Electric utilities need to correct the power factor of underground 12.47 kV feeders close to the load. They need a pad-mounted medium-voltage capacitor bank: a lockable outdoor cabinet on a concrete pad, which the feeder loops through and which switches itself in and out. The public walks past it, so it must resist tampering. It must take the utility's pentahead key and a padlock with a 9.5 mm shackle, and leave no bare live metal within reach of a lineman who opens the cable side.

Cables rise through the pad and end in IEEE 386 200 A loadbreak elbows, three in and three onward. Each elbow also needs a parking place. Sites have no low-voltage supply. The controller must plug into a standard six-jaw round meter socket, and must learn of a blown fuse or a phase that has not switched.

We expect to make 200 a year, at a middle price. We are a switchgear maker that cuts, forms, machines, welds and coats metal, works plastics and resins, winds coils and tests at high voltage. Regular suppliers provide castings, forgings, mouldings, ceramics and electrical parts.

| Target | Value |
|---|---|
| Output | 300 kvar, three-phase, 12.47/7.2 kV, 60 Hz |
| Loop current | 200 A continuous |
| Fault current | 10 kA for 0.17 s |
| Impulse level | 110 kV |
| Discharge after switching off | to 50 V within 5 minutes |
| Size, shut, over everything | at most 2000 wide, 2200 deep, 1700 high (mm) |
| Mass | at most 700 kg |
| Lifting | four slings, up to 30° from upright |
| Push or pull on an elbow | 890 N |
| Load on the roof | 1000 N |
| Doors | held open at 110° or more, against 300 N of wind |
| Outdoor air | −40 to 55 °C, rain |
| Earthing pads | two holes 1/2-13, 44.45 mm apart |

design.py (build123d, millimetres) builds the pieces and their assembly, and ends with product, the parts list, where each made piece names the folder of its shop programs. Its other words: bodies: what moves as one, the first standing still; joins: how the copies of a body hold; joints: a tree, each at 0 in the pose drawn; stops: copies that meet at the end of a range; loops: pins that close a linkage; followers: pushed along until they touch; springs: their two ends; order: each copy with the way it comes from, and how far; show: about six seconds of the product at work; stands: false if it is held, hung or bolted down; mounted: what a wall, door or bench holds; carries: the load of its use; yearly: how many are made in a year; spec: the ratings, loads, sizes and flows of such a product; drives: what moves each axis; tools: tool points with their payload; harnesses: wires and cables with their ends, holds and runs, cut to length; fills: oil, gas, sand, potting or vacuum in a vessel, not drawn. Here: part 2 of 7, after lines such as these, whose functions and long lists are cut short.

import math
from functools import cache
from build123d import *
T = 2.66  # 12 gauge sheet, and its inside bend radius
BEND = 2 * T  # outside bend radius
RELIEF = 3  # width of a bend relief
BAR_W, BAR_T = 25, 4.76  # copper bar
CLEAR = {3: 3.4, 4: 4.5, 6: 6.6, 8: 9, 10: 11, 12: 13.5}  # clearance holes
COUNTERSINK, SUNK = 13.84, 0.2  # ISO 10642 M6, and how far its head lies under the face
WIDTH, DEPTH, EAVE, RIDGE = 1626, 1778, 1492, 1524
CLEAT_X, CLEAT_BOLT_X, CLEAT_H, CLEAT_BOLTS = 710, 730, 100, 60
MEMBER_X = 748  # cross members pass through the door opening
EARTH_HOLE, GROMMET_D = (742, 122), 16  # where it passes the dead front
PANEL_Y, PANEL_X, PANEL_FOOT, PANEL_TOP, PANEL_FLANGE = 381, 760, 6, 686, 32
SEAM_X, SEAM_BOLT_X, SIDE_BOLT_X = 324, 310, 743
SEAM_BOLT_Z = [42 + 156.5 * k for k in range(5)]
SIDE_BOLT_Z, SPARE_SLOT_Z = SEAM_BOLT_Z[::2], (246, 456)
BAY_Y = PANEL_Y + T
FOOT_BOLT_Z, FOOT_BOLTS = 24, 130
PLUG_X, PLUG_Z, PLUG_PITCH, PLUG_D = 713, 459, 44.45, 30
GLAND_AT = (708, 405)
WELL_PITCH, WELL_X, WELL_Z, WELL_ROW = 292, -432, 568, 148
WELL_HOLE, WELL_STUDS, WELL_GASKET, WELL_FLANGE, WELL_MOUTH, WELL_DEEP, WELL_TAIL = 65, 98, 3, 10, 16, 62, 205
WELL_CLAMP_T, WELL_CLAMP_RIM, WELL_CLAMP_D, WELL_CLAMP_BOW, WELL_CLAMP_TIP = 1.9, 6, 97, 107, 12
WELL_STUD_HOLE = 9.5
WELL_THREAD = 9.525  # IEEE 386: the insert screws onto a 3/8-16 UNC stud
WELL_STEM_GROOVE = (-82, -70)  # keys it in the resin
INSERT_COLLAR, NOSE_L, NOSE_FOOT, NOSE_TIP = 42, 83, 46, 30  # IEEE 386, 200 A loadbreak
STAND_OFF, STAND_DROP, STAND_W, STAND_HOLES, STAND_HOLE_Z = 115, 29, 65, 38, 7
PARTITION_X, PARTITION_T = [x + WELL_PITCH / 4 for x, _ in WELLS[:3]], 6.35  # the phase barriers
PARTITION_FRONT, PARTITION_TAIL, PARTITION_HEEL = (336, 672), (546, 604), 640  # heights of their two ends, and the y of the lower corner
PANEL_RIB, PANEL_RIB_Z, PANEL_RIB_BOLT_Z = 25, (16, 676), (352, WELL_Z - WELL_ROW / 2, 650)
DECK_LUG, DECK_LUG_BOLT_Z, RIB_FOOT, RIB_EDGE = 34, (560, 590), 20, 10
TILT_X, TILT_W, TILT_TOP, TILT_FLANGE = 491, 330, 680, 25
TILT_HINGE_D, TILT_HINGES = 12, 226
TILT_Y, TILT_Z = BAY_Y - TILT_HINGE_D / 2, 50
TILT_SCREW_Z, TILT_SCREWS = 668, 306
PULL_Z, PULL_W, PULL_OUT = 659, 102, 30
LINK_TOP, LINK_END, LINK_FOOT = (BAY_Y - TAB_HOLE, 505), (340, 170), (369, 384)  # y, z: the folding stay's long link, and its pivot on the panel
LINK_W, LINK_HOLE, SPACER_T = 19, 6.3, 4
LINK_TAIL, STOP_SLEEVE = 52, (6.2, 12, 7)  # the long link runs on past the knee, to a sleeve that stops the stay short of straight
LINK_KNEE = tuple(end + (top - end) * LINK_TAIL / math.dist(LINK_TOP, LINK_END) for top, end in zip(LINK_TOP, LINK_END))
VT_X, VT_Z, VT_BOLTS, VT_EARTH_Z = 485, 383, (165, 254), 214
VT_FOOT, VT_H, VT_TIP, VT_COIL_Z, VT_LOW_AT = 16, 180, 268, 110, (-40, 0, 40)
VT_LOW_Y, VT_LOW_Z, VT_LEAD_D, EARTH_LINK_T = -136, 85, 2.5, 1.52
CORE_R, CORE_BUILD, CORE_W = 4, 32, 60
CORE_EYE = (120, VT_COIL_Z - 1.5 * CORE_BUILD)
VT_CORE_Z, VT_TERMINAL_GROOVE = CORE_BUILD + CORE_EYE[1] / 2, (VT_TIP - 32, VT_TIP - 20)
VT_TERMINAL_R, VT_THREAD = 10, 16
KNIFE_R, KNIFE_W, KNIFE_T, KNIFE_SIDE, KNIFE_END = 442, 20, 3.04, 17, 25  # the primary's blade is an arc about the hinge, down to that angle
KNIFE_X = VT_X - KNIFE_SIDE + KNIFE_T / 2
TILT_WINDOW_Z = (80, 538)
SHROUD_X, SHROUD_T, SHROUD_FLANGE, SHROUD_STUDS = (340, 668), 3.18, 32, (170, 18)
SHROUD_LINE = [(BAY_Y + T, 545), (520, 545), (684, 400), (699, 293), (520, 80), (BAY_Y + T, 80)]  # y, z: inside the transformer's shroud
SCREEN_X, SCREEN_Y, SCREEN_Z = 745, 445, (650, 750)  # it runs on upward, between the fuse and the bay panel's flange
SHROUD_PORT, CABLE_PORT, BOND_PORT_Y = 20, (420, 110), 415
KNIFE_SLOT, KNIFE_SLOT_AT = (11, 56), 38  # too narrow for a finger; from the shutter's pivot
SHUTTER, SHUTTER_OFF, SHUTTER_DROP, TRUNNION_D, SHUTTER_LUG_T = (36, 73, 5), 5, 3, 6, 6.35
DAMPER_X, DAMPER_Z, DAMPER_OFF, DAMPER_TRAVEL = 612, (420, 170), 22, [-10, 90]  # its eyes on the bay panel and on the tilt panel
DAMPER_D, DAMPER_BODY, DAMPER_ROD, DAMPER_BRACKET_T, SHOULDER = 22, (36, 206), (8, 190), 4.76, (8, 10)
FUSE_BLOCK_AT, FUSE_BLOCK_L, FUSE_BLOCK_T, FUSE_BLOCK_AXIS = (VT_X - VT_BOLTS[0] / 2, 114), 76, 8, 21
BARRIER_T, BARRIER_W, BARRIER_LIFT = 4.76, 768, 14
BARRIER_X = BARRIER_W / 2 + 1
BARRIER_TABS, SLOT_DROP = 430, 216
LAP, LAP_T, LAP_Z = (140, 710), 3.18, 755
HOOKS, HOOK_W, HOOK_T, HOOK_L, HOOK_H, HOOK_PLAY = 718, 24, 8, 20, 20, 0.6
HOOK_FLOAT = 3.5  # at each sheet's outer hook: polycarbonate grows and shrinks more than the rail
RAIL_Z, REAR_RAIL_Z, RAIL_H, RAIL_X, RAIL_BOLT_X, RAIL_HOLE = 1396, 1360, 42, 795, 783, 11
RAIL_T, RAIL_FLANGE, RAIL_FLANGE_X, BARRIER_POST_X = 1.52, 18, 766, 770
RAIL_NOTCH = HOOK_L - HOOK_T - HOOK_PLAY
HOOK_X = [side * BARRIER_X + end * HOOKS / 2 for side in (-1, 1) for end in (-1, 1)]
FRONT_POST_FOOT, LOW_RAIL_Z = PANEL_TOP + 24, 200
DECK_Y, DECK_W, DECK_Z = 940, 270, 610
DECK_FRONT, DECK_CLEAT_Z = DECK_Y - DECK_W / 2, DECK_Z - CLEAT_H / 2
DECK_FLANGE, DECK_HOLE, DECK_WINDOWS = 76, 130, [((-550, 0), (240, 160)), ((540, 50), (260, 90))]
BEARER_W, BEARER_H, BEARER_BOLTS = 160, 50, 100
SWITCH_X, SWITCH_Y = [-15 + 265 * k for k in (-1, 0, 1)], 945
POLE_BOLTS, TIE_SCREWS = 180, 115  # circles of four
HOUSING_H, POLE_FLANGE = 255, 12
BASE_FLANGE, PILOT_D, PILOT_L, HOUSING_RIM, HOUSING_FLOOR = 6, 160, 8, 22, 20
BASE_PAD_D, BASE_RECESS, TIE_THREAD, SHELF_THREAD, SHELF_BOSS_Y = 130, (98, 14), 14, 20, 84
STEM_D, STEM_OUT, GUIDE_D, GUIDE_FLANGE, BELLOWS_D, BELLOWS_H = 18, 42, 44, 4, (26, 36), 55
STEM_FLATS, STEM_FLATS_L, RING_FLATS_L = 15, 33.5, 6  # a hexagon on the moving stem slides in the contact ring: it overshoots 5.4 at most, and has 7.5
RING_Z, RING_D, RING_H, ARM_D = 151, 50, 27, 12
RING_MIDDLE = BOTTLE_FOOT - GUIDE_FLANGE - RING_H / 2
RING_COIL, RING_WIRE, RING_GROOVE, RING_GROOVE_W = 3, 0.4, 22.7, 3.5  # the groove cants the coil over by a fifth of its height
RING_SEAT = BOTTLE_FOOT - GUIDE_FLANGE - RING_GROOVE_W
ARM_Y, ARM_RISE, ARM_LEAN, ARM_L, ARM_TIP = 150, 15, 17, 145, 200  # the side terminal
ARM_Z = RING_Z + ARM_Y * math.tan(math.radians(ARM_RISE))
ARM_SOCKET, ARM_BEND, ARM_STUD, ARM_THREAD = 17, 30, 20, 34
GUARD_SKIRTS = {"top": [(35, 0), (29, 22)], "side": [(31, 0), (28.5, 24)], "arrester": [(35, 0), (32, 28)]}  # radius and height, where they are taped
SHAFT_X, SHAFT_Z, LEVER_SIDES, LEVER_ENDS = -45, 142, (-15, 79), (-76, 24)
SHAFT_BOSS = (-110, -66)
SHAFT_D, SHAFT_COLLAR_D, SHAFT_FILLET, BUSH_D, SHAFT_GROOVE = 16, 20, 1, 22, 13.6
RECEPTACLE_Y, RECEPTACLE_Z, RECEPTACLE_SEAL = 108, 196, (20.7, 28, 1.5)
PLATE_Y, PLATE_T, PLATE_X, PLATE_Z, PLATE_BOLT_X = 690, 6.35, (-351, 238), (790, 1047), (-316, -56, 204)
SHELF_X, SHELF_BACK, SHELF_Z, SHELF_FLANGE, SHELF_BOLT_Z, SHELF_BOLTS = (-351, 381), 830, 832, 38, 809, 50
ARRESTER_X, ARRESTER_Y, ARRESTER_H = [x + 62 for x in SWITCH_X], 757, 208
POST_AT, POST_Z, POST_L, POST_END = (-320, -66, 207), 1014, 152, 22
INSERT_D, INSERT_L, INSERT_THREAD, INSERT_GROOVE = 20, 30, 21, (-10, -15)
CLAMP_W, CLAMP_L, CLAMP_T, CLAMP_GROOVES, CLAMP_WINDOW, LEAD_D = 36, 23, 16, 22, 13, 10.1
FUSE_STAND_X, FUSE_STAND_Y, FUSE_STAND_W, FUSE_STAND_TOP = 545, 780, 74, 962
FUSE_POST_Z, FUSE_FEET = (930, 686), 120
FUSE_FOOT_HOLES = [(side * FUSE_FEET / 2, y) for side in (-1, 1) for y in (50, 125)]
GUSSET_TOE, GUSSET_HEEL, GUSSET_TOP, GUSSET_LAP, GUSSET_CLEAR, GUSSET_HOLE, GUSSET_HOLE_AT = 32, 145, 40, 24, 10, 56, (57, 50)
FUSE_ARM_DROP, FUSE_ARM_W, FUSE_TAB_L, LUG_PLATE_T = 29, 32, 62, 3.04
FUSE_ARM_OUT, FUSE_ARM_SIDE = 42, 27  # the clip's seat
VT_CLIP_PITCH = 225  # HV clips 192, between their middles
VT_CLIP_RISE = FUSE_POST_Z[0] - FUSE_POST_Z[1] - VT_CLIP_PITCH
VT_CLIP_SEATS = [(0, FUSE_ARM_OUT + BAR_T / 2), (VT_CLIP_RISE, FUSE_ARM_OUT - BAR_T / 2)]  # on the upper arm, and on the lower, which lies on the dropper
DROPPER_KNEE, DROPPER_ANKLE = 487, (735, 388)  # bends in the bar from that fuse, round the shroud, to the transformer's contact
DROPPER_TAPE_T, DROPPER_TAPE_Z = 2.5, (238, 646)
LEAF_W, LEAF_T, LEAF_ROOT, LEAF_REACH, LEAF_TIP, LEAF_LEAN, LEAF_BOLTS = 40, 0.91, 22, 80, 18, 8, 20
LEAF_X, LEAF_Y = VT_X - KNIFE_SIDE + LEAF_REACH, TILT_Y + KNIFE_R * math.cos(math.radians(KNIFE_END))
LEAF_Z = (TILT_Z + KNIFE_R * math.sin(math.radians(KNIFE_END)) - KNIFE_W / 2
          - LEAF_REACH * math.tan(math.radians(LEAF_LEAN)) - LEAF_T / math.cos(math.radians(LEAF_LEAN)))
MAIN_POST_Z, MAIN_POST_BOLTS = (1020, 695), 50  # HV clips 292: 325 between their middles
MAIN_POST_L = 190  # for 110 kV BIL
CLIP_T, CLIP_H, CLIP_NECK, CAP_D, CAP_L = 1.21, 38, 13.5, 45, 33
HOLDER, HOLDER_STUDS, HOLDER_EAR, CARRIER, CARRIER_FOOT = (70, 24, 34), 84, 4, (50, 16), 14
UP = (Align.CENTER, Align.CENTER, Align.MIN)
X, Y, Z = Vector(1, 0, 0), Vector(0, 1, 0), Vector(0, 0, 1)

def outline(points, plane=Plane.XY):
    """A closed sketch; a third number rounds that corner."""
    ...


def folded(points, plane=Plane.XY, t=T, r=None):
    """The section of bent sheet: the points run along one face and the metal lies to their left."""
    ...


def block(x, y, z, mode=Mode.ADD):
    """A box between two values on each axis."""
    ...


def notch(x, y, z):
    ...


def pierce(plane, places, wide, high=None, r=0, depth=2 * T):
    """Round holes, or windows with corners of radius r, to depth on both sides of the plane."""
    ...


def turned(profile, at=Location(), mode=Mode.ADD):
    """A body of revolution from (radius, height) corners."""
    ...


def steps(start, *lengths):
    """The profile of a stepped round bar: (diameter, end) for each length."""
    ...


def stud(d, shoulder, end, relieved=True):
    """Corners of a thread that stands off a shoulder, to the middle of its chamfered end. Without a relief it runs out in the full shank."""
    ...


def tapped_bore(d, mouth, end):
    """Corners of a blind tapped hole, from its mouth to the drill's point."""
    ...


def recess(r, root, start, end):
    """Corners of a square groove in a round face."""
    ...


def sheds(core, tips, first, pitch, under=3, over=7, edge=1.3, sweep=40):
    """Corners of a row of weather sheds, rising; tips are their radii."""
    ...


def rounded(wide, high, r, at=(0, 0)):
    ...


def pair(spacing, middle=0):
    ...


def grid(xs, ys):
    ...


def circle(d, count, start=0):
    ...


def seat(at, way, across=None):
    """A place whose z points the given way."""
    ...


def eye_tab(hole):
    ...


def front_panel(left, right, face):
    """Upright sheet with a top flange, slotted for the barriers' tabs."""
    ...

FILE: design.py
def upright_rib(deep, span, bolts):
    """An angle that is spot welded on at y = 0; a phase barrier lies on its web, at x = 0."""
    with BuildPart() as rib:
        extrude(folded([(0, deep), (0, 0), (RIB_FOOT, 0)], Plane.XY.offset(span[0])), span[1] - span[0])
        fillet(rib.edges().filter_by(Axis.X).group_by(Axis.Y)[-1], 6)
        pierce(Plane.YZ, grid([deep - RIB_EDGE], bolts), CLEAR[6])
    return rib.part


@cache
def make_panel_rib():
    return upright_rib(PANEL_RIB, PANEL_RIB_Z, PANEL_RIB_BOLT_Z)


@cache
def make_deck_lug():
    return upright_rib(DECK_LUG, PARTITION_TAIL, DECK_LUG_BOLT_Z)


RIB_BOLTS, LUG_BOLTS = grid([BAY_Y + PANEL_RIB - RIB_EDGE], PANEL_RIB_BOLT_Z), grid([DECK_FRONT - DECK_LUG + RIB_EDGE], DECK_LUG_BOLT_Z)


@cache
def make_phase_barrier():
    """Stands between two loop bars, and takes the 890 N of an elbow's push or pull from the dead front to the switch deck"""
    front, tail, (foot, top), (low, high) = BAY_Y + 1, DECK_FRONT - 4, PARTITION_FRONT, PARTITION_TAIL
    with BuildPart() as sheet:
        extrude(outline([(front, foot, 4), (PARTITION_HEEL, foot, 40), (tail, low, 6), (tail, high, 6), (front, top, 4)]), PARTITION_T)
        pierce(Plane.XY, RIB_BOLTS, CLEAR[6], depth=PARTITION_T)
        pierce(Plane.XY, LUG_BOLTS, CLEAR[6] + 6, CLEAR[6] + 1, CLEAR[6], PARTITION_T)
    return sheet.part


@cache
def make_bay_panel():
    """Laps behind the dead front and frames the transformer's opening."""
    with BuildPart() as panel:
        front_panel(SEAM_X + 1, PANEL_X, BAY_Y)
        block((SEAM_BOLT_X - 14, SEAM_X + 1), (0, T), (PANEL_FOOT, PANEL_TOP - BEND - 2))
        pierce(Plane.XZ, [(TILT_X, sum(TILT_WINDOW_Z) / 2)], TILT_W - 40, TILT_WINDOW_Z[1] - TILT_WINDOW_Z[0], 6)
        pierce(Plane.XZ, grid([SEAM_BOLT_X], SEAM_BOLT_Z) + grid([SIDE_BOLT_X], SIDE_BOLT_Z), CLEAR[6] + 0.4)
        pierce(Plane.XZ, [(VT_X + k * FOOT_BOLTS, FOOT_BOLT_Z) for k in (-1, 0, 1)], CLEAR[6])
        pierce(Plane.XZ, grid(pair(TILT_SCREWS, TILT_X), [TILT_SCREW_Z]), 8.7)
        pierce(Plane.XZ, [(PLUG_X, PLUG_Z + k * PLUG_PITCH) for k in range(5)], PLUG_D)
        pierce(Plane.XZ, grid([SIDE_BOLT_X], SPARE_SLOT_Z), 13, 8, 4)
        pierce(Plane.XZ, [GLAND_AT], 16.3)
        pierce(Plane.XZ, [EARTH_HOLE], GROMMET_D)
    return panel.part


@cache
def make_foot_angle():
    with BuildPart() as angle:
        extrude(folded([(0, 44), (0, 0), (38, 0)], Plane.YZ), FOOT_BOLTS + 20, both=True)
        pierce(Plane.XZ, [(k * FOOT_BOLTS, FOOT_BOLT_Z) for k in (-1, 0, 1)], CLEAR[6])
    return angle.part


@cache
def make_parking_stand():
    """A pocket for a standoff bushing's foot; the ears flare to lead it in."""
    half, out, high, slot = STAND_W / 2, 14, 52, 40
    with BuildPart() as stand:
        extrude(folded([(-half, 0), (-half, -out), (half, -out), (half, 0)]), high)
        extrude(folded([(-out - 6, high + 19), (-out, high + 6), (-out, high - 5)], Plane.YZ), half - BEND - 0.5, both=True)
        pierce(Plane.XZ.offset(out), [(0, 70)], slot, 120, slot, depth=10)
        pierce(Plane.XZ.offset(out), grid(pair(STAND_HOLES), [STAND_HOLE_Z]), 3)
    return stand.part


def well_stem_profile():
    floor = WELL_MOUTH - WELL_DEEP
    return [*stud(10, -WELL_TAIL, -WELL_TAIL - 24, relieved=False)[::-1], (10, -WELL_TAIL), *recess(10, 8, *WELL_STEM_GROOVE), (10, floor),
            *stud(WELL_THREAD, floor, floor + 16, relieved=False)]


@cache
def make_well_stem():
    """The loop bar's nut is tightened to 10 N m, which flattens its washer and leaves 90 MPa in the stud."""
    with BuildPart() as stem:
        turned(well_stem_profile())
    return stem.part


@cache
def make_bushing_well():
    """z points out of the panel, from the flange's seat. A conducting coat on mouth and flange earths the insert's shield through the clamp."""
    r, floor = WELL_HOLE / 2 - 1, WELL_MOUTH - WELL_DEEP
    with BuildPart() as well:
        turned([(0, 6 - WELL_TAIL), (20, 6 - WELL_TAIL, 3), *sheds(20, [r] * 5, 22 - WELL_TAIL, 21, 6, 6, 2), (20, -70), (r, -55), (r, 0), (40, 0),
                (40, WELL_FLANGE, 1), (r, WELL_FLANGE), (r, WELL_MOUTH), (23, WELL_MOUTH), (16, floor), (0, floor)])
        turned(well_stem_profile(), mode=Mode.SUBTRACT)
    return well.part


@cache
def make_well_gasket():
    with BuildPart() as gasket:
        Cylinder(40, WELL_GASKET, align=UP)
        pierce(Plane.XY, [(0, 0)], WELL_HOLE - 1.5)
    return gasket.part


def clamp_outline(grown):
    """A triangle with bowed sides."""
    with BuildSketch() as sketch:
        Circle(WELL_CLAMP_D)
        for k in range(3):
            with Locations(Rot(0, 0, 90 + 120 * k) * Pos(WELL_CLAMP_BOW - WELL_CLAMP_D / 2, 0)):
                Circle(WELL_CLAMP_BOW + grown, mode=Mode.INTERSECT)
        fillet(sketch.vertices(), WELL_CLAMP_TIP + grown)
    return sketch.sketch


def clamp_form(skin, deep=WELL_CLAMP_RIM):
    """The hollow of the well clamp, with a skin of that thickness on it."""
    plan = Plane.XY.offset(skin) * clamp_outline(skin - WELL_CLAMP_T)
    with BuildPart() as form:
        extrude(plan, deep + skin, -Z)
        fillet(form.edges().group_by(Axis.Z)[-1], 2 * WELL_CLAMP_T + skin)
    return form.part


@cache
def make_well_clamp():
    """Its rim is turned toward the panel, and stiffens it between the studs."""
    outside, hollow = clamp_form(WELL_CLAMP_T), clamp_form(0)
    with BuildPart() as clamp:
        add(outside)
        add(hollow, mode=Mode.SUBTRACT)
        pierce(Plane.XY, [(0, 0)], WELL_HOLE)
        pierce(Plane.XY, circle(WELL_STUDS, 3, 90), WELL_STUD_HOLE)
    return clamp.part


@cache
def make_loadbreak_insert():
    """Three eyes on its shielded collar take a drain wire."""
    tip, collar, eye = INSERT_COLLAR + NOSE_L, 35, 7
    with BuildPart() as insert:
        turned([(0, 20 - WELL_DEEP), (WELL_THREAD / 2, 20 - WELL_DEEP), (WELL_THREAD / 2, 4 - WELL_DEEP), (5, 4 - WELL_DEEP), (5, -WELL_DEEP),
                (16, -WELL_DEEP), (23, 0), (collar, 0), (collar, INSERT_COLLAR, 5),
                (NOSE_FOOT / 2, INSERT_COLLAR), (NOSE_TIP / 2, tip, 2), (6.5, tip), (6.5, 10), (0, 10)])
        for k in range(3):
            plane = Plane.YZ.rotated((0, 0, 120 * k))
            extrude(outline([(collar - 1, eye), (collar + eye, eye, 3), (collar + eye, 3 * eye, 3), (collar - 1, 3 * eye)], plane), 2, both=True)
            pierce(plane, [(collar + eye / 2, 2 * eye)], 3)
    return insert.part


@cache
def make_shipping_cap():
    """It grips the insert's nose, and its skirt flares out to the collar."""
    foot, tip, wall, skirt = NOSE_FOOT / 2, NOSE_TIP / 2, 1.5, 29
    waist, top = foot - (foot - tip) / 3, NOSE_L + 4
    with BuildPart() as cap:
        turned([(skirt - wall, 0), (skirt, 0), (waist + wall, NOSE_L / 3), (tip + wall, top, 7), (0, top), (0, top - wall), (tip - 4, top - wall),
                (tip, NOSE_L), (waist, NOSE_L / 3)])
    return cap.part


LOOP_L = math.hypot(WELL_PITCH / 2, WELL_ROW)


def link(long, wide, thick, hole, between=()):
    """A flat bar with round ends, from the hole at the origin along x."""
    with BuildPart() as bar:
        with BuildSketch():
            with Locations((long / 2, 0)):
                SlotCenterToCenter(long, wide)
        extrude(amount=thick)
        pierce(Plane.XY, grid((0, *between, long), [0]), hole)
    return bar.part


@cache
def make_loop_bar():
    return link(LOOP_L, BAR_W, BAR_T, CLEAR[10] + 1)


@cache
def make_tilt_panel():
    half, foot, shoulder = TILT_W / 2, TILT_Z + 5.1, TILT_SCREW_Z - 12
    with BuildPart() as panel:
        extrude(folded([(half, -TILT_FLANGE), (half, 0), (-half, 0), (-half, -TILT_FLANGE)], Plane.XY.offset(foot)), shoulder - foot)
        block(pair(TILT_W - 2 * BEND - 2), (-T, 0), (shoulder, TILT_TOP))
        block(pair(TILT_W - 2), (-T, 0), (shoulder + RELIEF, TILT_TOP))
        pierce(Plane.XZ, grid(pair(TILT_SCREWS), [TILT_SCREW_Z]), CLEAR[6] + 1)
        pierce(Plane.XZ, grid(pair(VT_BOLTS[0], VT_X - TILT_X), pair(VT_BOLTS[1], VT_Z)), CLEAR[8])
        pierce(Plane.XZ, [(VT_X - TILT_X, VT_EARTH_Z)], CLEAR[10])
        pierce(Plane.XZ, [(FUSE_BLOCK_AT[0] - TILT_X, FUSE_BLOCK_AT[1])], CLEAR[4])
        pierce(Plane.YZ.offset(half), [(LINK_FOOT[0] - BAY_Y, LINK_FOOT[1])], LINK_HOLE)
    return panel.part


@cache
def make_tilt_handle():
    half = PULL_W / 2
    with BuildPart() as handle:
        extrude(folded([(-half, 0), (-half, -PULL_OUT), (half, -PULL_OUT), (half, 0)]), 12.5, both=True)
    return handle.part


@cache
def make_link_tab():
    return eye_tab(LINK_HOLE)


@cache
def make_long_stay_link():
    return link(math.dist(LINK_TOP, LINK_END), LINK_W, T, LINK_HOLE, [math.dist(LINK_TOP, LINK_KNEE)])


@cache
def make_short_stay_link():
    return link(math.dist(LINK_FOOT, LINK_KNEE), LINK_W, T, LINK_HOLE)


def tilt_swing():
    """How far the panel tilts before the short link lies on the stop sleeve; it is then 50 clear of the sill."""
    long, short = math.dist(LINK_TOP, LINK_KNEE), math.dist(LINK_FOOT, LINK_KNEE)
    top, foot = (Vector(pivot) - (TILT_Y, TILT_Z) for pivot in (LINK_TOP, LINK_FOOT))
    bent = math.asin((LINK_W + STOP_SLEEVE[1]) / 2 / LINK_TAIL)
    span = math.hypot(long + short * math.cos(bent), short * math.sin(bent))
    return math.degrees(math.acos((top.length ** 2 + foot.length ** 2 - span ** 2) / (2 * top.length * foot.length))) - top.get_angle(foot)


TILT_SWING = tilt_swing()


@cache
def make_tilt_hinge_pin_half():
    with BuildPart() as half:
        turned([(0, -30), (TILT_HINGE_D / 2, -30, 4.3), (TILT_HINGE_D / 2, 0.4), (3.5, 0.4), (3.5, 21), (2.5, 22), (0, 22)])
    return half.part


@cache
def make_tilt_hinge_socket_half():
    with BuildPart() as half:
        turned([(0, 30), (TILT_HINGE_D / 2, 30, 4.3), (TILT_HINGE_D / 2, 0.5), (3.6, 0.5), (3.6, 23), (0, 23)])
    return half.part


@cache
def make_damper_bracket():
    """Its foot is welded to a panel, at y = 0; the damper's eye lies at x = 0"""
    with BuildPart() as bracket:
        extrude(folded([(0, DAMPER_OFF + 11), (0, 0), (45, 0)], t=DAMPER_BRACKET_T), 24, both=True)
        fillet(bracket.edges().filter_by(Axis.X).group_by(Axis.Y)[-1], 16)
        pierce(Plane.YZ, [(DAMPER_OFF, 0)], LINK_HOLE)
    return bracket.part


def damper_eye(stem):
    """An eye about x, on a stem along z."""
    turned(steps(0, (DAMPER_ROD[0], stem)))
    Cylinder(SHOULDER[0], SHOULDER[1] - 0.6, rotation=(0, 90, 0))
    pierce(Plane.YZ, [(0, 0)], SHOULDER[0] + 0.1, depth=SHOULDER[1])


@cache
def make_damper_tube():
    """It brakes only as it is drawn out: with 500 N on it the panel sinks at 25 degrees a second, and reaches its stay with 0.3 J"""
    with BuildPart() as tube:
        damper_eye(DAMPER_BODY[0])
        turned(steps(DAMPER_BODY[0], (DAMPER_D, DAMPER_BODY[1])))
        turned(steps(DAMPER_BODY[0] + 14, (DAMPER_ROD[0] + 0.1, DAMPER_BODY[1])), mode=Mode.SUBTRACT)
    return tube.part


@cache
def make_damper_rod():
    with BuildPart() as rod:
        damper_eye(DAMPER_ROD[1])
    return rod.part


# The transformer stands in a shut, insulating shroud, so its window opens on nothing live. Only the primary's blade passes through.

SHROUD_FACE = BAY_Y + T + SHROUD_T
SHROUD_STUDS_AT = grid(pair(SHROUD_STUDS[0], VT_X), (SHROUD_LINE[0][1] + SHROUD_STUDS[1], SHROUD_LINE[-1][1] - SHROUD_STUDS[1]))
SHROUD_FALL = (Vector(0, *SHROUD_LINE[3]) - Vector(0, *SHROUD_LINE[2])).normalized()
SHUTTER_SEAT = seat((KNIFE_X, *SHROUD_LINE[2]), X.cross(SHROUD_FALL), X) * Pos(0, SHUTTER_DROP, SHROUD_T)  # outside the back wall; y runs down it
SHUTTER_PIVOT = SHUTTER_SEAT * Pos(0, 0, SHUTTER_OFF)


@cache
def make_transformer_shroud():
    """Screen, roof, back and floor, bent hot from one sheet"""
    (_, top), *wall, (_, foot) = SHROUD_LINE
    (left, right), (low, high) = SHROUD_X, SCREEN_Z
    rise = [(SCREEN_Y, high), (SCREEN_Y, low), (BAY_Y + T, top + 1.5 * SHROUD_FLANGE), SHROUD_LINE[0]]
    with BuildPart() as shroud:
        extrude(folded([*rise, *wall, SHROUD_LINE[-1], (BAY_Y + T, foot - SHROUD_FLANGE)], Plane.YZ.offset(left), SHROUD_T), right - left)
        block((left, SCREEN_X), (SCREEN_Y, SCREEN_Y + SHROUD_T), (low + 8, high))
        pierce(Plane.XZ.offset(-SHROUD_FACE), SHROUD_STUDS_AT, CLEAR[8], CLEAR[8] + 5, CLEAR[8])
        pierce(Plane(SHUTTER_SEAT), [(0, KNIFE_SLOT_AT)], *KNIFE_SLOT, 2)
        pierce(Plane.XY.offset(foot), [(VT_X, BOND_PORT_Y)], SHROUD_PORT)
    return shroud.part


def shroud_cheek():
    """Solvent bonded to the shroud's edge, past which it stands a little."""
    with BuildSketch() as sketch:
        add(outline(SHROUD_LINE))
        offset(amount=SHROUD_T + 2)
        split(bisect_by=Plane.YZ.offset(BAY_Y + T))
    extrude(sketch.sketch, SHROUD_T)


@cache
def make_left_shroud_cheek():
    with BuildPart() as cheek:
        shroud_cheek()
    return cheek.part


@cache
def make_right_shroud_cheek():
    with BuildPart() as cheek:
        shroud_cheek()
        pierce(Plane.XY, [CABLE_PORT], SHROUD_PORT)
    return cheek.part


@cache
def make_shutter():
    """It hangs on two trunnions along x. The blade lifts it, and its weight shuts the slot as the blade leaves"""
    wide, long, thick = SHUTTER
    with BuildPart() as shutter:
        extrude(outline([(0, 0), (0, 1 - SHUTTER_OFF), (6, -SHUTTER_OFF), (long, -SHUTTER_OFF), (long, thick - SHUTTER_OFF, 2)], Plane.YZ), wide / 2, both=True)
        Cylinder(SHUTTER_OFF - 0.5, wide, rotation=(0, 90, 0))
        Cylinder(TRUNNION_D / 2, wide + 2 * SHUTTER_LUG_T, rotation=(0, 90, 0))
    return shutter.part


@cache
def make_shutter_lug():
    with BuildPart() as lug:
        extrude(outline([(-8, -SHUTTER_OFF, 2), (30, -SHUTTER_OFF), (30, 8, 6), (-8, 8, 6)]), SHUTTER_LUG_T)
        pierce(Plane.XY, [(0, 0)], TRUNNION_D + 0.4, depth=SHUTTER_LUG_T)
    return lug.part


def shutter_lift():
    """How far the shutter stands open, with its lower edge on the back of the blade."""
    hinge, edge = Vector(KNIFE_X, TILT_Y, TILT_Z) - SHUTTER_PIVOT.position, (SHUTTER_SEAT * Pos(0, SHUTTER[1], 0)).position - SHUTTER_PIVOT.position
    back = KNIFE_R + KNIFE_W / 2
    return math.degrees(math.acos((hinge.length ** 2 + edge.length ** 2 - back ** 2) / (2 * hinge.length * edge.length))) - hinge.get_angle(edge)


SHUTTER_LIFT = shutter_lift()


@cache
def make_primary_blade():
    """Its origin lies on the panel's hinge; its foot is bolted to the primary terminal"""
    foot, level = BAY_Y + VT_TIP - TILT_Y, VT_Z - TILT_Z
    start = math.degrees(math.asin(level / KNIFE_R))
    with BuildPart() as blade:
        with BuildSketch(Plane.YZ.offset(-KNIFE_SIDE)):
            SlotArc(Edge.make_circle(KNIFE_R, start_angle=KNIFE_END, end_angle=start), KNIFE_W)
        extrude(amount=KNIFE_T, dir=X)
        extrude(folded([(-KNIFE_SIDE, math.sqrt(KNIFE_R ** 2 - level ** 2)), (-KNIFE_SIDE, foot), (VT_TERMINAL_R, foot)], Plane.XY.offset(level), KNIFE_T),
                KNIFE_W / 2, both=True)
        fillet(blade.edges().filter_by(Axis.Y).group_by(Axis.X)[-1], 8)
        pierce(Plane.XZ.offset(-foot), [(0, level)], CLEAR[8])
    return blade.part


# The control transformer has z out of the panel's back and y upward

VT_COIL = Plane((0, 0, VT_COIL_Z), X, -Y)


def ring_core(plane, wide, high, r, build, long):
    """An even band round an eye of wide x high."""
    with BuildPart() as band:
        extrude(outline(rounded(wide + 2 * build, high + 2 * build, r + build), plane), long / 2, both=True)
        pierce(plane, [(0, 0)], wide, high, r, long)
    return band.part


@cache
def make_core_half():
    """Half of a cut wound core; its outer leg lies on the earthed panel."""
    with BuildPart() as core:
        add(ring_core(Plane((0, 0, VT_CORE_Z), Y, X), *CORE_EYE, CORE_R, CORE_BUILD, CORE_W))
        split(bisect_by=Plane.XZ)
    return core.part


@cache
def make_secondary_winding():
    """165 turns of 1.4 wire: 1.5 T at 120 V."""
    return ring_core(VT_COIL, 66, 40, 3, 6, 100)


@cache
def make_winding_barrier():
    """The core's halves pinch it by its ends; resin fills 2.5 on either side of it."""
    return ring_core(VT_COIL, 83, 57, 11.5, 5, CORE_EYE[0])


@cache
def make_primary_winding():
    """9900 turns of 0.2 wire."""
    return ring_core(VT_COIL, 98, 72, 19, 16, 70)


def primary_terminal_profile():
    r, foot = VT_TERMINAL_R, VT_COIL_Z + 52
    return [(0, foot), (r, foot, 3), *recess(r, r - 2, *VT_TERMINAL_GROOVE), (r, VT_TIP), *tapped_bore(8, VT_TIP, VT_TIP - VT_THREAD)]


@cache
def make_primary_terminal():
    with BuildPart() as terminal:
        turned(primary_terminal_profile())
    return terminal.part


VT_INSERTS = [seat((x, VT_LOW_Y, VT_LOW_Z), -Y) for x in VT_LOW_AT]  # secondary neutral, the primary's earthed end, secondary line
SECONDARY_LEADS = [seat((x, -50, VT_COIL_Z - 19), -Y) for x in pair(72)]
SECONDARY_LEAD_L = -50 - VT_LOW_Y - INSERT_L
RETURN_LEAD = [(0, -35, VT_COIL_Z + 38), (0, -72, VT_COIL_Z + 38), (0, -113, VT_LOW_Z + 17), (0, -113, VT_LOW_Z + INSERT_D / 2)]


@cache
def make_secondary_lead():
    with BuildPart() as lead:
        Cylinder(VT_LEAD_D / 2, SECONDARY_LEAD_L, align=UP)
    return lead.part


@cache
def make_return_lead():
    """From the primary's innermost layer, over the core, to the middle insert."""
    with BuildPart() as lead:
        with BuildLine():
            FilletPolyline(*RETURN_LEAD, radius=2 * VT_LEAD_D)
        with BuildSketch(Plane(RETURN_LEAD[0], X, Y)):
            Circle(VT_LEAD_D / 2)
        sweep()
    return lead.part


@cache
def make_earthing_link():
    """Earths the secondary's neutral."""
    return link(VT_LOW_AT[1] - VT_LOW_AT[0], 22, EARTH_LINK_T, CLEAR[10])


@cache
def make_fuse_block():
    """Holder 10x38, along x."""
    with BuildPart() as holder:
        extrude(outline(rounded(FUSE_BLOCK_L, 20, 2)), FUSE_BLOCK_T)
        for x in pair(29):
            block(pair(9, x), pair(12), (FUSE_BLOCK_T, FUSE_BLOCK_AXIS + 2.5))
        pierce(Plane.YZ, [(0, FUSE_BLOCK_AXIS)], 10.3, depth=FUSE_BLOCK_L)
        pierce(Plane.XY, [(0, 0)], CLEAR[4], depth=FUSE_BLOCK_T)
    return holder.part


@cache
def make_fuse_holder():
    """Holder 10x38, along x. Its terminals and contacts are shrouded, with the carrier in or out"""
    long, wide, high = HOLDER
    with BuildPart() as holder:
        extrude(outline(rounded(HOLDER_STUDS + 12, wide, 4)), HOLDER_EAR)
        extrude(outline(rounded(long, wide, 2)), high)
        notch(*map(pair, CARRIER), (CARRIER_FOOT, high))
        for x in pair(long):
            pierce(Plane.YZ.offset(x), [(0, CARRIER_FOOT)], 6, depth=8)
        pierce(Plane.XY, grid(pair(HOLDER_STUDS), [0]), CLEAR[4])
    return holder.part


@cache
def make_fuse_carrier():
    """It is pulled out with the fuse in it, which is then dead"""
    with BuildPart() as carrier:
        block(*map(pair, CARRIER), (CARRIER_FOOT, HOLDER[2]))
        extrude(outline(rounded(CARRIER[0] + 8, HOLDER[1], 3), Plane.XY.offset(HOLDER[2])), 12)
        pierce(Plane.YZ, [(0, FUSE_BLOCK_AXIS)], 10.3, depth=19.7)
        notch(pair(39.4), pair(9.4), (CARRIER_FOOT, FUSE_BLOCK_AXIS))
    return carrier.part


def transformer_inlays():
    return {"upper core": make_core_half(), "lower core": Rot(0, 0, 180) * make_core_half(), "secondary": make_secondary_winding(),
            "barrier": make_winding_barrier(), "primary": make_primary_winding(), "terminal": make_primary_terminal(), "return lead": make_return_lead(),
            **{f"lead {k + 1}": place * make_secondary_lead() for k, place in enumerate(SECONDARY_LEADS)}}


@cache
def make_transformer_body():
    with BuildPart() as body:
        extrude(outline(rounded(VT_BOLTS[0] + 30, VT_BOLTS[1] + 30, 14)), VT_FOOT)
        extrude(outline([(-102, 0), (102, 0), (102, VT_H, 55), (-102, VT_H, 55)], Plane.YZ), 73, both=True)
        extrude(outline(rounded(124, 60, 10, (0, VT_LOW_Z + 10)), Plane.XZ.offset(100)), -VT_LOW_Y - 100)
        turned([(0, VT_H - 5), (26, VT_H - 5), *sheds(26, [44] * 3, VT_H + 22, 21, 4, 8, 2), (26, VT_TIP - 5, 4), (0, VT_TIP - 5)])
        pierce(Plane.XY, grid(pair(VT_BOLTS[0]), pair(VT_BOLTS[1])), CLEAR[8] + 1, depth=VT_FOOT)
        notch(pair(CORE_W), pair(CORE_EYE[0] + 2 * CORE_BUILD), (0, CORE_BUILD + CORE_R))  # bares the core's outer leg
        for inlay in transformer_inlays().values():
            add(inlay, mode=Mode.SUBTRACT)
        turned([(0, VT_TIP), *tapped_bore(8, VT_TIP, VT_TIP - VT_THREAD)], mode=Mode.SUBTRACT)
        for place in VT_INSERTS:
            insert_room(place)
    return body.part


# ---- Barriers

@cache
def make_barrier_rail():
    """Notches in the top flange locate the barriers' hooks."""
    half = RAIL_H / 2
    with BuildPart() as rail:
        extrude(folded([(RAIL_FLANGE, half), (0, half), (0, -half), (RAIL_FLANGE, -half)], Plane.YZ, RAIL_T), RAIL_FLANGE_X, both=True)
        block(pair(2 * RAIL_X), (0, RAIL_T), pair(RAIL_H - 2 * BEND - 2))
        for s in (-1, 1):
            block((s * (RAIL_FLANGE_X + RELIEF), s * RAIL_X), (0, RAIL_T), pair(RAIL_H))
        pierce(Plane.XZ, grid(pair(2 * RAIL_BOLT_X), [0]), CLEAR[6] + 0.4)
        pierce(Plane.XZ, grid(pair(2 * BARRIER_X), [0]), RAIL_HOLE)
        for x in HOOK_X:
            notch(pair(HOOK_W + 2 * (HOOK_FLOAT if abs(x) > BARRIER_X else HOOK_PLAY), x), (RAIL_NOTCH, RAIL_FLANGE), (0, half))
    return rail.part


def barrier(foot, rail):
    """Clear sheet with a slot by which a hot stick lifts it off its rail."""
    top = rail + RAIL_H / 2 + HOOK_T
    extrude(outline(rounded(BARRIER_W, top - foot, 3, (0, (top + foot) / 2))), BARRIER_T)
    pierce(Plane.XY, [(0, rail - SLOT_DROP)], 26, 120, 8)


@cache
def make_front_barrier():
    with BuildPart() as sheet:
        barrier(PANEL_TOP + 1, RAIL_Z)
        for x in pair(BARRIER_TABS):
            extrude(outline(rounded(44, 24, 4, (x, PANEL_TOP))), BARRIER_T)
            pierce(Plane.XY, grid(pair(44 + 7, x), [PANEL_TOP + 1]), 7)  # the cutter's relief
    return sheet.part


@cache
def make_rear_barrier():
    with BuildPart() as sheet:
        barrier(LOW_RAIL_Z - RAIL_H / 2, REAR_RAIL_Z)
    return sheet.part

@cache
def make_barrier_lap():
    """Covers the rear barriers' seam, between the middle fuse and the doors' latch. The sheet that it is bonded to is hung first"""
    with BuildPart() as lap:
        extrude(outline(rounded(*LAP, 10)), LAP_T)
    return lap.part


@cache
def make_barrier_hook():
    """An angle with its corner at the origin; one leg's end is solvent bonded to the back of the sheet."""
    with BuildPart() as hook:
        block(pair(HOOK_W), (0, HOOK_T), (0, HOOK_L))
        block(pair(HOOK_W), (0, HOOK_H), (0, HOOK_T))
    return hook.part


# ---- Switch deck

@cache
def make_switch_deck():
    half = DECK_W / 2
    with BuildPart() as deck:
        extrude(folded([(half, -DECK_FLANGE), (half, 0), (-half, 0), (-half, -CLEAT_H)], Plane.YZ), MEMBER_X, both=True)
        pierce(Plane.XZ.offset(half), grid(pair(2 * CLEAT_BOLT_X), pair(CLEAT_BOLTS, -CLEAT_H / 2)), CLEAR[10])
        pierce(Plane.XY, grid(pair(2 * CLEAT_BOLT_X), pair(BEARER_BOLTS)), CLEAR[10])
        for x in SWITCH_X:
            pierce(Plane.XY, [(x + u, SWITCH_Y - DECK_Y + v) for u, v in circle(POLE_BOLTS, 4)], CLEAR[8])
            pierce(Plane.XY, [(x, SWITCH_Y - DECK_Y)], DECK_HOLE)
        for middle, size in DECK_WINDOWS:
            pierce(Plane.XY, [middle], *size, 10)
        pierce(Plane.XZ.offset(half), [(0, -CLEAT_H)], 2 * (CLEAT_X - 50), 2 * (CLEAT_H - DECK_FLANGE), 12)
        pierce(Plane.XY, [(FUSE_STAND_X + x, FUSE_STAND_Y + y - DECK_Y) for x, y in FUSE_FOOT_HOLES], CLEAR[10])
    return deck.part


@cache
def make_arrester_shelf():
    deep, z = SHELF_BACK - PLATE_Y - PLATE_T, SHELF_BOLT_Z - SHELF_Z
    with BuildPart() as shelf:
        extrude(folded([(deep, -SHELF_FLANGE), (deep, 0), (0, 0), (0, -SHELF_FLANGE)], Plane.YZ.offset(SHELF_X[0])), SHELF_X[1] - SHELF_X[0])
        pierce(Plane.XZ, grid(PLATE_BOLT_X, [z]), CLEAR[8])
        pierce(Plane.XZ.offset(-deep), [(x, z) for middle in SWITCH_X for x in pair(SHELF_BOLTS, middle)], CLEAR[10] + 1)
        pierce(Plane.XY, grid(ARRESTER_X, [ARRESTER_Y - PLATE_Y - PLATE_T]), CLEAR[10])
        pierce(Plane.XZ, [(SHELF_X[1] - 20, -21)], 19)
        pierce(Plane.XY, [(SHELF_X[1] - 20, 25)], 19)
    return shelf.part


@cache
def make_post_plate():
    """Insulating board, as the arresters' live heads stand close behind it."""
    with BuildPart() as plate:
        extrude(outline(rounded(PLATE_X[1] - PLATE_X[0], PLATE_Z[1] - PLATE_Z[0], 6, (sum(PLATE_X) / 2, sum(PLATE_Z) / 2 - POST_Z))), PLATE_T)
        pierce(Plane.XY, grid(POST_AT, [0]), CLEAR[10], depth=PLATE_T)
        pierce(Plane.XY, grid(PLATE_BOLT_X, [SHELF_BOLT_Z - POST_Z]), CLEAR[8], depth=PLATE_T)
    return plate.part


def gusset(x, front):
    """A tapered side with a foot that turns toward -x."""
    high, low = FUSE_STAND_TOP - DECK_Z, GUSSET_CLEAR
    extrude(outline([(front, low), (GUSSET_HEEL, low), (GUSSET_HEEL, 25), (GUSSET_TOP, high), (front, high)], Plane.YZ.offset(x)), T)
    extrude(folded([(-FUSE_FEET / 2 - 16, 0), (x + T, 0), (x + T, low)], Plane.XZ.offset(-GUSSET_HEEL)), GUSSET_HEEL - GUSSET_TOE)
    pierce(Plane.YZ.offset(x), [GUSSET_HOLE_AT], GUSSET_HOLE)
    pierce(Plane.XY, FUSE_FOOT_HOLES, CLEAR[10])


@cache
def make_fuse_stand():
    """A slotted channel whose left flange is a gusset."""
    half, high = FUSE_STAND_W / 2, FUSE_STAND_TOP - DECK_Z
    with BuildPart() as stand:
        extrude(folded([(-half, GUSSET_TOP), (-half, 0), (half, 0), (half, GUSSET_LAP)], Plane.XY.offset(GUSSET_CLEAR)), high - GUSSET_CLEAR)
        gusset(-half, GUSSET_TOE)
        pierce(Plane.XZ, [(0, z - DECK_Z) for z in FUSE_POST_Z], CLEAR[10])
        pierce(Plane.XZ, [(0, sum(FUSE_POST_Z) / 2 - DECK_Z)], 44, 168, 22)
    return stand.part


@cache
def make_stand_gusset():
    """The right one is lap welded in, as the brake can't close so deep a channel"""
    with BuildPart() as side:
        gusset(T - FUSE_STAND_W / 2, GUSSET_LAP / 2)
        mirror(about=Plane.YZ, mode=Mode.REPLACE)
    return side.part


INSERT_SKIN = [(INSERT_D / 2, 0), *recess(INSERT_D / 2, INSERT_D / 2 - 1.5, *INSERT_GROOVE), (INSERT_D / 2, -INSERT_L), (0, -INSERT_L)]


def insert_room(place):
    turned([(0, 0), *INSERT_SKIN], place, Mode.SUBTRACT)


@cache
def make_threaded_insert():
    with BuildPart() as insert:
        turned([*tapped_bore(10, 0, -INSERT_THREAD)[::-1], *INSERT_SKIN])
    return insert.part


RED_INSERTS = [seat((0, 0, 0), -Z), seat((0, 0, POST_L), Z)]
GREY_INSERTS = [*(seat((x, 0, 0), -Z) for x in pair(MAIN_POST_BOLTS)), seat((0, 0, MAIN_POST_L), Z)]


def ribbed_post(long, r, tip, root, ribs, rim, sweep, inserts):
    """Plain ends with round ribs between them."""
    pitch = (long - 2 * POST_END) / (ribs + 1)
    flank = 0.38 * pitch
    end = [(0, 0), (r, 0), (r, POST_END + 2), (root, POST_END + flank)]
    with BuildPart() as post:
        turned([*end, *sheds(root, [tip] * ribs, POST_END + pitch, pitch, flank, flank, rim / 2, sweep), *((x, long - z) for x, z in end[::-1])])
        for place in inserts:
            insert_room(place)
    return post.part


@cache
def make_standoff_post():
    return ribbed_post(POST_L, 27.5, 29.5, 18, 6, 5, 130, RED_INSERTS)


@cache
def make_fuse_post():
    return ribbed_post(MAIN_POST_L, 43, 48, 28, 5, 6.4, 60, GREY_INSERTS)


@cache
def make_groove_clamp():
    """Two jaws, drawn shut; a window over each groove shows the stripped wire."""
    with BuildPart() as clamp:
        extrude(outline(rounded(CLAMP_W, CLAMP_T, 5, (0, CLAMP_T / 2)), Plane.XZ), CLAMP_L / 2, both=True)
        pierce(Plane.XZ, grid(pair(CLAMP_GROOVES), [CLAMP_T / 2]), LEAD_D, depth=CLAMP_L)
        pierce(Plane.XZ, grid(pair(CLAMP_W), [CLAMP_T / 2]), LEAD_D, 1.5, depth=CLAMP_L)
        pierce(Plane.XY, [(0, 0)], 10.5, depth=CLAMP_T)
        pierce(Plane.XY.offset(CLAMP_T), grid(pair(CLAMP_W), [0]), CLAMP_W - CLAMP_GROOVES, CLAMP_WINDOW, 1, CLAMP_T / 2 - 2)
    return clamp.part


@cache
def make_surge_arrester():
    with BuildPart() as arrester:
        turned([(0, 22), (5, 22), (5, 0), (42, 0), (42, 36, 3), (33, 38), *sheds(33, [48] * 9, 46, 16, 3, 8, 2), (33, 186), (40, 188),
                (40, ARRESTER_H, 2), (31, ARRESTER_H), (31, ARRESTER_H + 14), (5, ARRESTER_H + 14), (5, ARRESTER_H + 36), (0, ARRESTER_H + 36)])
    return arrester.part


@cache
def make_arrester_guard():
    with BuildPart() as guard:
        turned([(31, 0), *GUARD_SKIRTS["arrester"], (29, 66, 12), (15, 76, 2), (14, 90, 3), (8.5, 95), (8.5, 98), (7.5, 98), (7.5, 94), (12, 88),
                (13, 74), (26, 63), (31, 15)])
    return guard.part


@cache
def make_fuse_arm():
    """Reaches forward of its post; the clip sits on the lip at its side, the lower clip in the upper hole."""
    half, top = FUSE_ARM_W / 2, 14
    with BuildPart() as arm:
        extrude(folded([(-FUSE_ARM_DROP, FUSE_ARM_OUT + half), (-FUSE_ARM_DROP, 0), (top, 0)], Plane.YZ, BAR_T), half, both=True)
        extrude(folded([(0, -FUSE_ARM_DROP), (FUSE_ARM_SIDE, -FUSE_ARM_DROP), (FUSE_ARM_SIDE, VT_CLIP_RISE + top)], Plane.XY.offset(FUSE_ARM_OUT), BAR_T),
                half, both=True)
        pierce(Plane.XY, [(0, 0)], CLEAR[10])
        pierce(Plane.YZ.offset(FUSE_ARM_SIDE), VT_CLIP_SEATS, CLEAR[10])
    return arm.part


@cache
def make_fuse_tab():
    """Takes the lead, clear of the post's bolt."""
    with BuildPart() as tab:
        extrude(outline(rounded(24, FUSE_TAB_L + 24, 2, (0, FUSE_TAB_L / 2))), LUG_PLATE_T)
        pierce(Plane.XY, [(0, 0)], CLEAR[10])
        pierce(Plane.XY, [(0, FUSE_TAB_L)], CLEAR[8])
    return tab.part


LEAF_HOLES = grid([LEAF_ROOT / 2], pair(LEAF_BOLTS))
DROPPER_Y = FUSE_STAND_Y - POST_L - BAR_T
DROPPER_LINE = [(DROPPER_Y, FUSE_POST_Z[1] + FUSE_ARM_W / 2), (DROPPER_Y, DROPPER_KNEE), DROPPER_ANKLE, (DROPPER_ANKLE[0], LEAF_Z - BAR_T), (LEAF_Y, LEAF_Z - BAR_T)]


@cache
def make_fuse_dropper():
    """Hangs from the lower fuse post, behind the shroud, and carries the contact leaf 120 below the shutter's slot"""
    half, across = FUSE_ARM_W / 2, LEAF_X - FUSE_STAND_X
    foot = Plane(origin=(across, LEAF_Y, LEAF_Z - BAR_T))
    with BuildPart() as dropper:
        extrude(folded(DROPPER_LINE, Plane.YZ, BAR_T), half, both=True)
        fillet(dropper.edges().filter_by(Axis.Y).group_by(Axis.Z)[-1], 8)
        extrude(outline([(-across - half, -LEAF_W / 2), (LEAF_ROOT, -LEAF_W / 2, 8), (LEAF_ROOT, LEAF_W / 2, 8), (-across - half, LEAF_W / 2, 8)], foot), BAR_T)
        pierce(Plane.XZ.offset(-DROPPER_Y), [(0, FUSE_POST_Z[1])], CLEAR[10])
        pierce(foot, LEAF_HOLES, CLEAR[6])
    return dropper.part


@cache
def make_dropper_tape():
    """Wound on, half lapped, where the dropper passes the switch deck and the shroud"""
    bar, half, (low, high) = folded(DROPPER_LINE, t=BAR_T), FUSE_ARM_W / 2, DROPPER_TAPE_Z
    with BuildPart() as tape:
        with BuildSketch(Plane.YZ):
            add(bar)
            offset(amount=DROPPER_TAPE_T)
        extrude(amount=half + DROPPER_TAPE_T, both=True)
        extrude(Plane.YZ * bar, half, both=True, mode=Mode.SUBTRACT)
        block(pair(2 * FUSE_ARM_W), (0, DEPTH), (low, high), Mode.INTERSECT)
    return tape.part


@cache
def make_contact_leaf():
    """The primary's blade pushes it down 10, with 15 N. Two degrees of tilt part them, so the transformer comes out dead"""
    long = LEAF_REACH + LEAF_TIP
    with BuildPart() as leaf:
        extrude(folded([(-long, long * math.tan(math.radians(LEAF_LEAN))), (0, 0), (LEAF_ROOT, 0)], Plane.XZ, LEAF_T, 2 * LEAF_T), LEAF_W / 2, both=True)
        corners = leaf.edges().filter_by(lambda edge: abs(edge.length - LEAF_T) < 1e-3).group_by(Axis.X)
        fillet(corners[0] + corners[-1], 8)
        pierce(Plane.XY, LEAF_HOLES, CLEAR[6])
    return leaf.part


@cache
def make_fuse_clip():
    """Sprung jaws for a cap of 45 that lies along y, with an end stop toward +y"""
    r, t, foot = CAP_D / 2 + CLIP_T, CLIP_T, 15
    slope = math.radians(30)
    belly = r / math.cos(slope)
    rise = (belly - foot) / math.tan(slope)
    neck = (belly - CLIP_NECK * math.tan(slope), CLIP_H + CLIP_NECK)
    jaw = [(foot, 0), (foot, CLIP_H - rise), (belly, CLIP_H), neck, (neck[0] + 6, neck[1] + 9)]
    with BuildPart() as clip:
        extrude(folded([(-x, z) for x, z in jaw[::-1]] + jaw, Plane.XZ, t, 2 * t), 13, both=True)
        extrude(folded([(0, 0), (CAP_L / 2 + 0.8 + t, 0), (CAP_L / 2 + 0.8 + t, 26)], Plane.YZ, t, 2 * t), 9, both=True)
        pierce(Plane.XY, [(0, 0)], CLEAR[10])
    return clip.part


def fuse(centres, d):
    inner, outer = (centres - CAP_L) / 2, (centres + CAP_L) / 2
    with BuildPart() as body:
        turned(steps(-outer, (CAP_D, -inner), (d, inner), (CAP_D, outer)))
    return body.part


@cache
def make_transformer_fuse():
    return fuse(VT_CLIP_PITCH, 51)


@cache
def make_main_fuse():
    return fuse(MAIN_POST_Z[0] - MAIN_POST_Z[1], 56)


# ---- Vacuum switch

SHAFT = seat((SHAFT_X, 0, SHAFT_Z), -Y)
SHELF_PAD = Plane.XZ.offset(SWITCH_Y - SHELF_BACK)
SHELF_HOLES = [seat((x, 0, SHELF_BOLT_Z - DECK_Z), -Y) for x in pair(SHELF_BOLTS)]
PILOT_R = PILOT_D / 2 - 0.1
SEAL_GROOVE = (PILOT_D / 2 - 2.4, 2, 6)  # for an O-ring 155 x 3: its root, and its flanks from the shoulder


def housing_outside(stock=0, ends=0):
    """The drum with its pad and bosses, which draw along y."""
    with BuildPart() as drum:
        turned([(0, BASE_FLANGE - ends), (100, BASE_FLANGE - ends), (100, BASE_FLANGE + 30), (105, HOUSING_H - 30), (105, HOUSING_H + ends),
                (0, HOUSING_H + ends)])
        with BuildSketch(SHELF_PAD.offset(-30)):
            with Locations((0, SHELF_BOLT_Z - DECK_Z)):
                RectangleRounded(82, 42, 9)
        extrude(amount=30 + stock, taper=2)
        fillet(drum.edges(Select.NEW), 2.5)
        for place, r, face in ((seat((0, 0, RECEPTACLE_Z), Y), 21, RECEPTACLE_Y + stock), (SHAFT, 21, stock - SHAFT_BOSS[0])):
            turned([(0, 70), (r, 70), (r - (face - 70) * math.tan(math.radians(3)), face), (0, face)], place)
            fillet(drum.edges(Select.NEW), 2.5)
    return drum.part


def housing_room(stock=0, beyond=0):
    """What the core leaves: a rim at each end, the shaft's boss, and two that keep the shelf's holes blind."""
    r, low, high = PILOT_D / 2 - stock, BASE_FLANGE + HOUSING_RIM, HOUSING_H - HOUSING_RIM
    with BuildPart() as room:
        turned([(0, BASE_FLANGE - beyond), (r, BASE_FLANGE - beyond), (r, low), (85, low, 6), (94, low + 12, 10), (98, high - 16, 10), (85, high, 6),
                (r, high), (r, HOUSING_H + beyond), (0, HOUSING_H + beyond)])
        with BuildPart(mode=Mode.SUBTRACT):
            for place, boss, face in ((SHAFT, 17, -SHAFT_BOSS[1]), *((hole, 10, SHELF_BOSS_Y) for hole in SHELF_HOLES)):
                turned([(0, face), (boss, face, 3), (boss + 3, -SHAFT_BOSS[0]), (0, -SHAFT_BOSS[0])], place)
        fillet(room.edges(Select.NEW), 2.5)
    return room.part


RIM_THREAD = 16
RIM_HOLES = ((6, 45, BASE_FLANGE, 1), (8, 0, BASE_FLANGE, 1), (8, 45, HOUSING_H, -1))  # for base, deck and pole: all outside the seals


@cache
def make_switch_housing():
    """A cast drum, closed by the base and the pole."""
    with BuildPart() as housing:
        add(housing_outside())
        add(housing_room(), mode=Mode.SUBTRACT)
        for face, way in ((BASE_FLANGE, 1), (HOUSING_H, -1)):
            turned([(0, face), (PILOT_D / 2 + 0.8, face), (PILOT_D / 2, face + 2 * way), (0, face + 2 * way)], mode=Mode.SUBTRACT)  # leads the O-ring in
        for d, angle, face, way in RIM_HOLES:
            for x, y in circle(POLE_BOLTS, 4, angle):
                turned([(0, face), *tapped_bore(d, face, face + way * RIM_THREAD)], Pos(x, y, 0), Mode.SUBTRACT)
        turned(steps(-SHAFT_BOSS[1], (BUSH_D, -SHAFT_BOSS[0])), SHAFT, Mode.SUBTRACT)
        for place in SHELF_HOLES:
            turned([(0, 0), *tapped_bore(10, 0, -SHELF_THREAD)], place * Pos(0, 0, SWITCH_Y - SHELF_BACK), Mode.SUBTRACT)
        pierce(Plane.XZ.offset(-RECEPTACLE_Y), [(0, RECEPTACLE_Z)], 20, depth=20)
    return housing.part


@cache
def make_switch_base():
    """Carries the actuator, and centres it in the housing; the armature's screw goes in through its plugged middle"""
    (root, near, far), pilot, (hollow, deep) = SEAL_GROOVE, BASE_FLANGE + PILOT_L, BASE_RECESS
    with BuildPart() as base:
        turned([(8, deep), (hollow / 2, deep), (hollow / 2, 0), (99.5, 0), (100, 0.5), (100, BASE_FLANGE), (PILOT_R, BASE_FLANGE),
                *recess(PILOT_R, root, BASE_FLANGE + near, BASE_FLANGE + far), (PILOT_R, pilot - 0.5), (PILOT_R - 0.5, pilot), (BASE_PAD_D / 2, pilot),
                (BASE_PAD_D / 2, HOUSING_FLOOR), (8, HOUSING_FLOOR)])
        for x, y in circle(TIE_SCREWS, 4, 45):
            turned([(0, 0), *tapped_bore(6, 0, -TIE_THREAD)], Pos(x, y, HOUSING_FLOOR), Mode.SUBTRACT)
        pierce(Plane.XY, circle(POLE_BOLTS, 4), CLEAR[8], depth=BASE_FLANGE)
        with Locations(*(Pos(x, y, 0) * Rot(180, 0, 0) for x, y in circle(POLE_BOLTS, 4, 45))):
            CounterSinkHole(CLEAR[6] / 2, COUNTERSINK / 2, counter_sink_angle=90)
    return base.part


ELBOW = Pos(0, ARM_Y, ARM_Z) * Rot(-ARM_LEAN, 0, 0)  # z runs up the side terminal
ARM_ROOT = Pos(0, 0, RING_Z) * Rot(ARM_RISE - 90, 0, 0)


def arm_path(start, end):
    return [(ARM_ROOT * Pos(0, 0, start)).position, ELBOW.position, (ELBOW * Pos(0, 0, end)).position]


def side_arm(d, start, end, mode=Mode.ADD):
    """A round bar out of the pole and up the side terminal."""
    with BuildLine() as path:
        FilletPolyline(*arm_path(start, end), radius=ARM_BEND)
    with BuildSketch(Plane(ARM_ROOT * Pos(0, 0, start))) as section:
        Circle(d / 2)
    sweep(section.sketch, path.line, mode=mode)


@cache
def make_side_conductor():
    with BuildPart() as conductor:
        side_arm(ARM_D, ARM_SOCKET, ARM_TIP + ARM_STUD)
    return conductor.part


@cache
def make_contact_ring():
    """Takes the current off the sliding stem through a contact spring, which the stem guide shuts in. Its hexagon keeps all torque off the
    bellows"""
    r, (low, high) = STEM_D / 2 + 0.25, pair(RING_H, RING_MIDDLE)
    with BuildPart() as ring:
        turned([(0, low), (RING_D / 2, low, 2), (RING_D / 2, high, 2), (RING_GROOVE / 2, high), (RING_GROOVE / 2, RING_SEAT), (r, RING_SEAT),
                (r, low + RING_FLATS_L), (0, low + RING_FLATS_L)])
        hexagon_socket(STEM_FLATS, low + RING_FLATS_L, RING_FLATS_L)
        turned([(0, ARM_SOCKET - 0.3 * ARM_D), (ARM_D / 2, ARM_SOCKET), (ARM_D / 2, RING_D), (0, RING_D)], ARM_ROOT, Mode.SUBTRACT)
    return ring.part
